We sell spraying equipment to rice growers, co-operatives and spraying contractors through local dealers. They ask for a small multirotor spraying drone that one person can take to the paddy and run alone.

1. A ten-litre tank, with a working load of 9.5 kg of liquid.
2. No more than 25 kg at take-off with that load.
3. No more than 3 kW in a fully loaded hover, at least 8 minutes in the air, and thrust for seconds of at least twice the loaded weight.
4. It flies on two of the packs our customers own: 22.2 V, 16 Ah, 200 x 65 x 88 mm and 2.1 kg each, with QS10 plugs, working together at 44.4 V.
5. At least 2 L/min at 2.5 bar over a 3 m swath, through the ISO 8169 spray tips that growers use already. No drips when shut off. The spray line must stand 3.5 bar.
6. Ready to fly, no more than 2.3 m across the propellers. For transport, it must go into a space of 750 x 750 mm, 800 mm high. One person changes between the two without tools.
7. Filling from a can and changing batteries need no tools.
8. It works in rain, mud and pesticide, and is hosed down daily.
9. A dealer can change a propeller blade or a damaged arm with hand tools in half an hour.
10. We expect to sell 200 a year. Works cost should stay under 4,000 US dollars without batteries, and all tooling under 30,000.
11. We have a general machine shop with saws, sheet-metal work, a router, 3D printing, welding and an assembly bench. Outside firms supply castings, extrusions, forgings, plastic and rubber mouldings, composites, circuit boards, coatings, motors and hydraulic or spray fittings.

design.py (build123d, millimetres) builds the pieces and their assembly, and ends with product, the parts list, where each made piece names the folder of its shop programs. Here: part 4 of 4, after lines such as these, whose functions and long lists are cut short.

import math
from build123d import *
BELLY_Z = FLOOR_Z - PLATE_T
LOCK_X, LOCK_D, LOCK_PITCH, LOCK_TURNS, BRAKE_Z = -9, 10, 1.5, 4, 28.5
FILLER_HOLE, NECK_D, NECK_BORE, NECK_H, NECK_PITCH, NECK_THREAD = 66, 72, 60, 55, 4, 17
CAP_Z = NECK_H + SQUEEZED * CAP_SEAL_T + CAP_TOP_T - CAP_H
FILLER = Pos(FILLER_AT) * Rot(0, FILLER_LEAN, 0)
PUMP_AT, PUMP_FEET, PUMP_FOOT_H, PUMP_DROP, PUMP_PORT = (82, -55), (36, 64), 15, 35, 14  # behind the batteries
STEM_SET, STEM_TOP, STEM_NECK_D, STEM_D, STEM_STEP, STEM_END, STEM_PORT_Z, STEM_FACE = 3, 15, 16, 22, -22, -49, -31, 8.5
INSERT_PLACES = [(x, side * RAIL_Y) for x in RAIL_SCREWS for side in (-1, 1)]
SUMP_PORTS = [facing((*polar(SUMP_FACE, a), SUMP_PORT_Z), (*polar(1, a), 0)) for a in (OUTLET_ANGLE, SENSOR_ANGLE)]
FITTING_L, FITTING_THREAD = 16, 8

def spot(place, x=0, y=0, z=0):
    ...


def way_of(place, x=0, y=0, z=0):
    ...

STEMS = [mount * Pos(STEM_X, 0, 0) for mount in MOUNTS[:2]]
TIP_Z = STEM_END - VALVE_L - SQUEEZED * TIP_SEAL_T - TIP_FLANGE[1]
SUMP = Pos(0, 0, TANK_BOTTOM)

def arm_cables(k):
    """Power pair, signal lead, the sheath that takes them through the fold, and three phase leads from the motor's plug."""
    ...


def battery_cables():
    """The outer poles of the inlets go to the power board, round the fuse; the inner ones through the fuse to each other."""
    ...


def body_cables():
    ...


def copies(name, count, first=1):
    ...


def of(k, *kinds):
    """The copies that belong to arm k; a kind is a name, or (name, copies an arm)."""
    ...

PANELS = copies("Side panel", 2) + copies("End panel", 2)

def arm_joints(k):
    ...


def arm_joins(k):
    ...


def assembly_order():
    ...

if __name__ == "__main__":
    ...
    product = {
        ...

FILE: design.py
        "joins": [
            *[join for k in range(4) for join in arm_joins(k)],
            ["Hatch seal-1", "Top plate-1", "glue"], *[[c, "Hatch-1", "glue"] for c in ("Mast foot-1", "Lead sleeve-1")],
            *[[c, plate, "glue"] for c in PANELS for plate in ("Bottom plate-1", "Top plate-1")],  # like mast foot and lead sleeve, bedded in a sealant that peels off; it fills the tabs' slots
            *[[f"Skid sleeve-{k + 1}", f"Skid-{k // 2 + 1}", "glue"] for k in range(4)], *[[f"Skid plug-{k + 1}", f"Skid-{k // 2 + 1}", "press"] for k in range(4)],
            *[[c, "Tank-1", "press"] for c in copies("Tank insert", len(INSERT_PLACES))],  # knurled, and melted in hot
            ["Filler neck-1", "Tank-1", "weld"], ["Sump-1", "Tank-1", "weld"], *[[c, "Tray-1", "glue"] for c in copies("Battery pad", 2)],
            *[[c, b, "tie"] for c in copies("Battery strap", 2) for b in ("Tray-1", *copies("Battery", 2))],  # drawn tight through a buckle and shut by hook and loop
            *[[c, b, "glue"] for c in copies("Damper", 4) for b in ("Deck-1", "Flight controller-1")], *[[c, "Flight controller-1", "press"] for c in copies("Signal plug", 11)],
            *[[c, "Bottom plate-1", "snap"] for c in copies("Grommet", 2)], *[[f"Battery plug-{n}", f"Battery inlet-{n}", "press"] for n in (1, 2)],
            *[[c, "Bottom plate-1", "press"] for c in copies("Press nut", 8)], ["Pump socket-1", "Power board-1", "solder"], ["Pump plug-1", "Pump socket-1", "press"], ["Receiver-1", "Bottom plate-1", "glue"],
            *[[f"Stud cap-{n}", f"Fuse nut-{n}", "press"] for n in (1, 2)]],
        "joints": [
            *[joint for k in range(4) for joint in arm_joints(k)],
            {"name": "pump", "type": "hinge", "on": "frame", "moves": "pump rotor", "at": [*PUMP_AT, BELLY_Z - PUMP_DROP], "axis": [0, 1, 0]},
            {"name": "cap", "type": "screw", "pitch": NECK_PITCH, "on": "frame", "moves": "cap", "at": spot(FILLER, z=CAP_Z), "axis": way_of(FILLER, z=1), "range": [0, 1800], "comes_out": True}],
        "stops": [{"joint": f"fold {k + 1}", "at": at, "between": of(k, "Outer hinge", "Inner hinge")} for k in range(4) for at in (0, 90)],
        # 0.095 N m an ampere: 35 A without end, 63 A at peak, 3,800 rpm at most. A rotor lifts 64 N at 2,500 rpm and 2.3 N m, and 140 N at 3,800 rpm and 5.2 N m.
        "drives": [*[{"joint": f"rotor {k + 1}", "by": of(k, "Stator", "Magnet ring"), "rated": 3.3, "peak": 6, "speed": 22800, "brake": False} for k in range(4)],
                   {"joint": "pump", "by": ["Pump-1", "Pump rotor-1"], "rated": 0.15, "peak": 0.3, "speed": 18000, "brake": False}],
        "tools": [{"on": "Tank-1", "at": [0, 0, 280], "payload_kg": 9.5}],
        "carries": [{"on": ["Tank-1"], "newtons": 95}],
        "balances": True,
        # Rails. 44.4 V (50.4 full): 71 A in loaded hover, 108 A with all motors at their rating, 245 A for seconds. Two 6S packs in series through the 175 A fuse,
        #   by the QS10 inlets and 6 AWG leads to the power board.
        #   Four arms, 17 A each in hover, 27 A rated and 61 A for seconds: 60 A fuse on the power board, XT60, 12 AWG pair, motor controller, three-pole plug, stator (24 A in hover). No brake and no encoder.
        #   Each controller measures its current and temperature, holds the motor to 63 A, and shuts its gates off at 90 A without its processor.
        #   Pump, 1.4 A: 5 A fuse on the power board, XT30, 18 AWG pair; its own controller takes a pulse lead from the flight controller.
        # 5 V, 1.2 A, from the power board's converter, with the pack's voltage on the same lead: flight controller, and through it receiver (coax to the aerial),
        #   GNSS antenna (inside the mast), status lamp, flow meter and level switch. A pulse lead runs inside each arm to its controller, which makes its own 12 and 3.3 V.
        # There is no stop button: a stick command stops the motors, a lost link stops the pump and lands the craft, and pulling either battery plug cuts every rail.
        # Liquid: strainer, sump, 12 mm hose, pump, flow meter, tee, 8 mm hoses, stems, check valves, tips.
        "cables": [*battery_cables(), *[cable for k in range(4) for cable in arm_cables(k)], *body_cables()],
        "order": assembly_order(),
        "show": [
            {"move": {f"lock {n}": 360 * LOCK_TURNS for n in range(1, 5)}, "seconds": 0.3},
            {"move": {**{f"fold {n}": 45 for n in range(1, 5)}, **{f"blade {n}{letter}": -60 * (-1) ** n for n in range(1, 5) for letter in "ab"}}, "seconds": 0.7},
            {"move": {f"fold {n}": 0 for n in range(1, 5)}, "seconds": 0.7},
            {"move": {f"lock {n}": 0 for n in range(1, 5)}, "seconds": 0.3},
            {"move": {**{f"rotor {n}": 360 * (-1) ** n for n in range(1, 5)}, **{f"blade {n}{letter}": 0 for n in range(1, 5) for letter in "ab"}}, "seconds": 1},
            {"move": {**{f"rotor {n}": 2880 * (-1) ** n for n in range(1, 5)}, "pump": 2160}, "seconds": 3, "steady": True}],
        "spec": {"grams": 15300, "volts": 44.4, "watts": 3000, "size": [None, None, 710],
                 "loads": [{"on": "Prop hub-1", "newtons": 150, "way": [0, 0, 1]}, {"in": "Nozzle stem-1", "bar": 3.5}],
                 "flows": [{"of": "water", "bar": 0.02, "in": spot(SUMP, z=12), "out": spot(SUMP * SUMP_PORTS[0], z=FITTING_L - 1), "bore": 6},
                           *[{"of": "water", "bar": 3.5, "in": spot(place, 1 - STEM_FACE - FITTING_L, 0, STEM_PORT_Z), "out": spot(place, z=TIP_Z - 5.7), "bore": 1} for place in STEMS]]},
    }
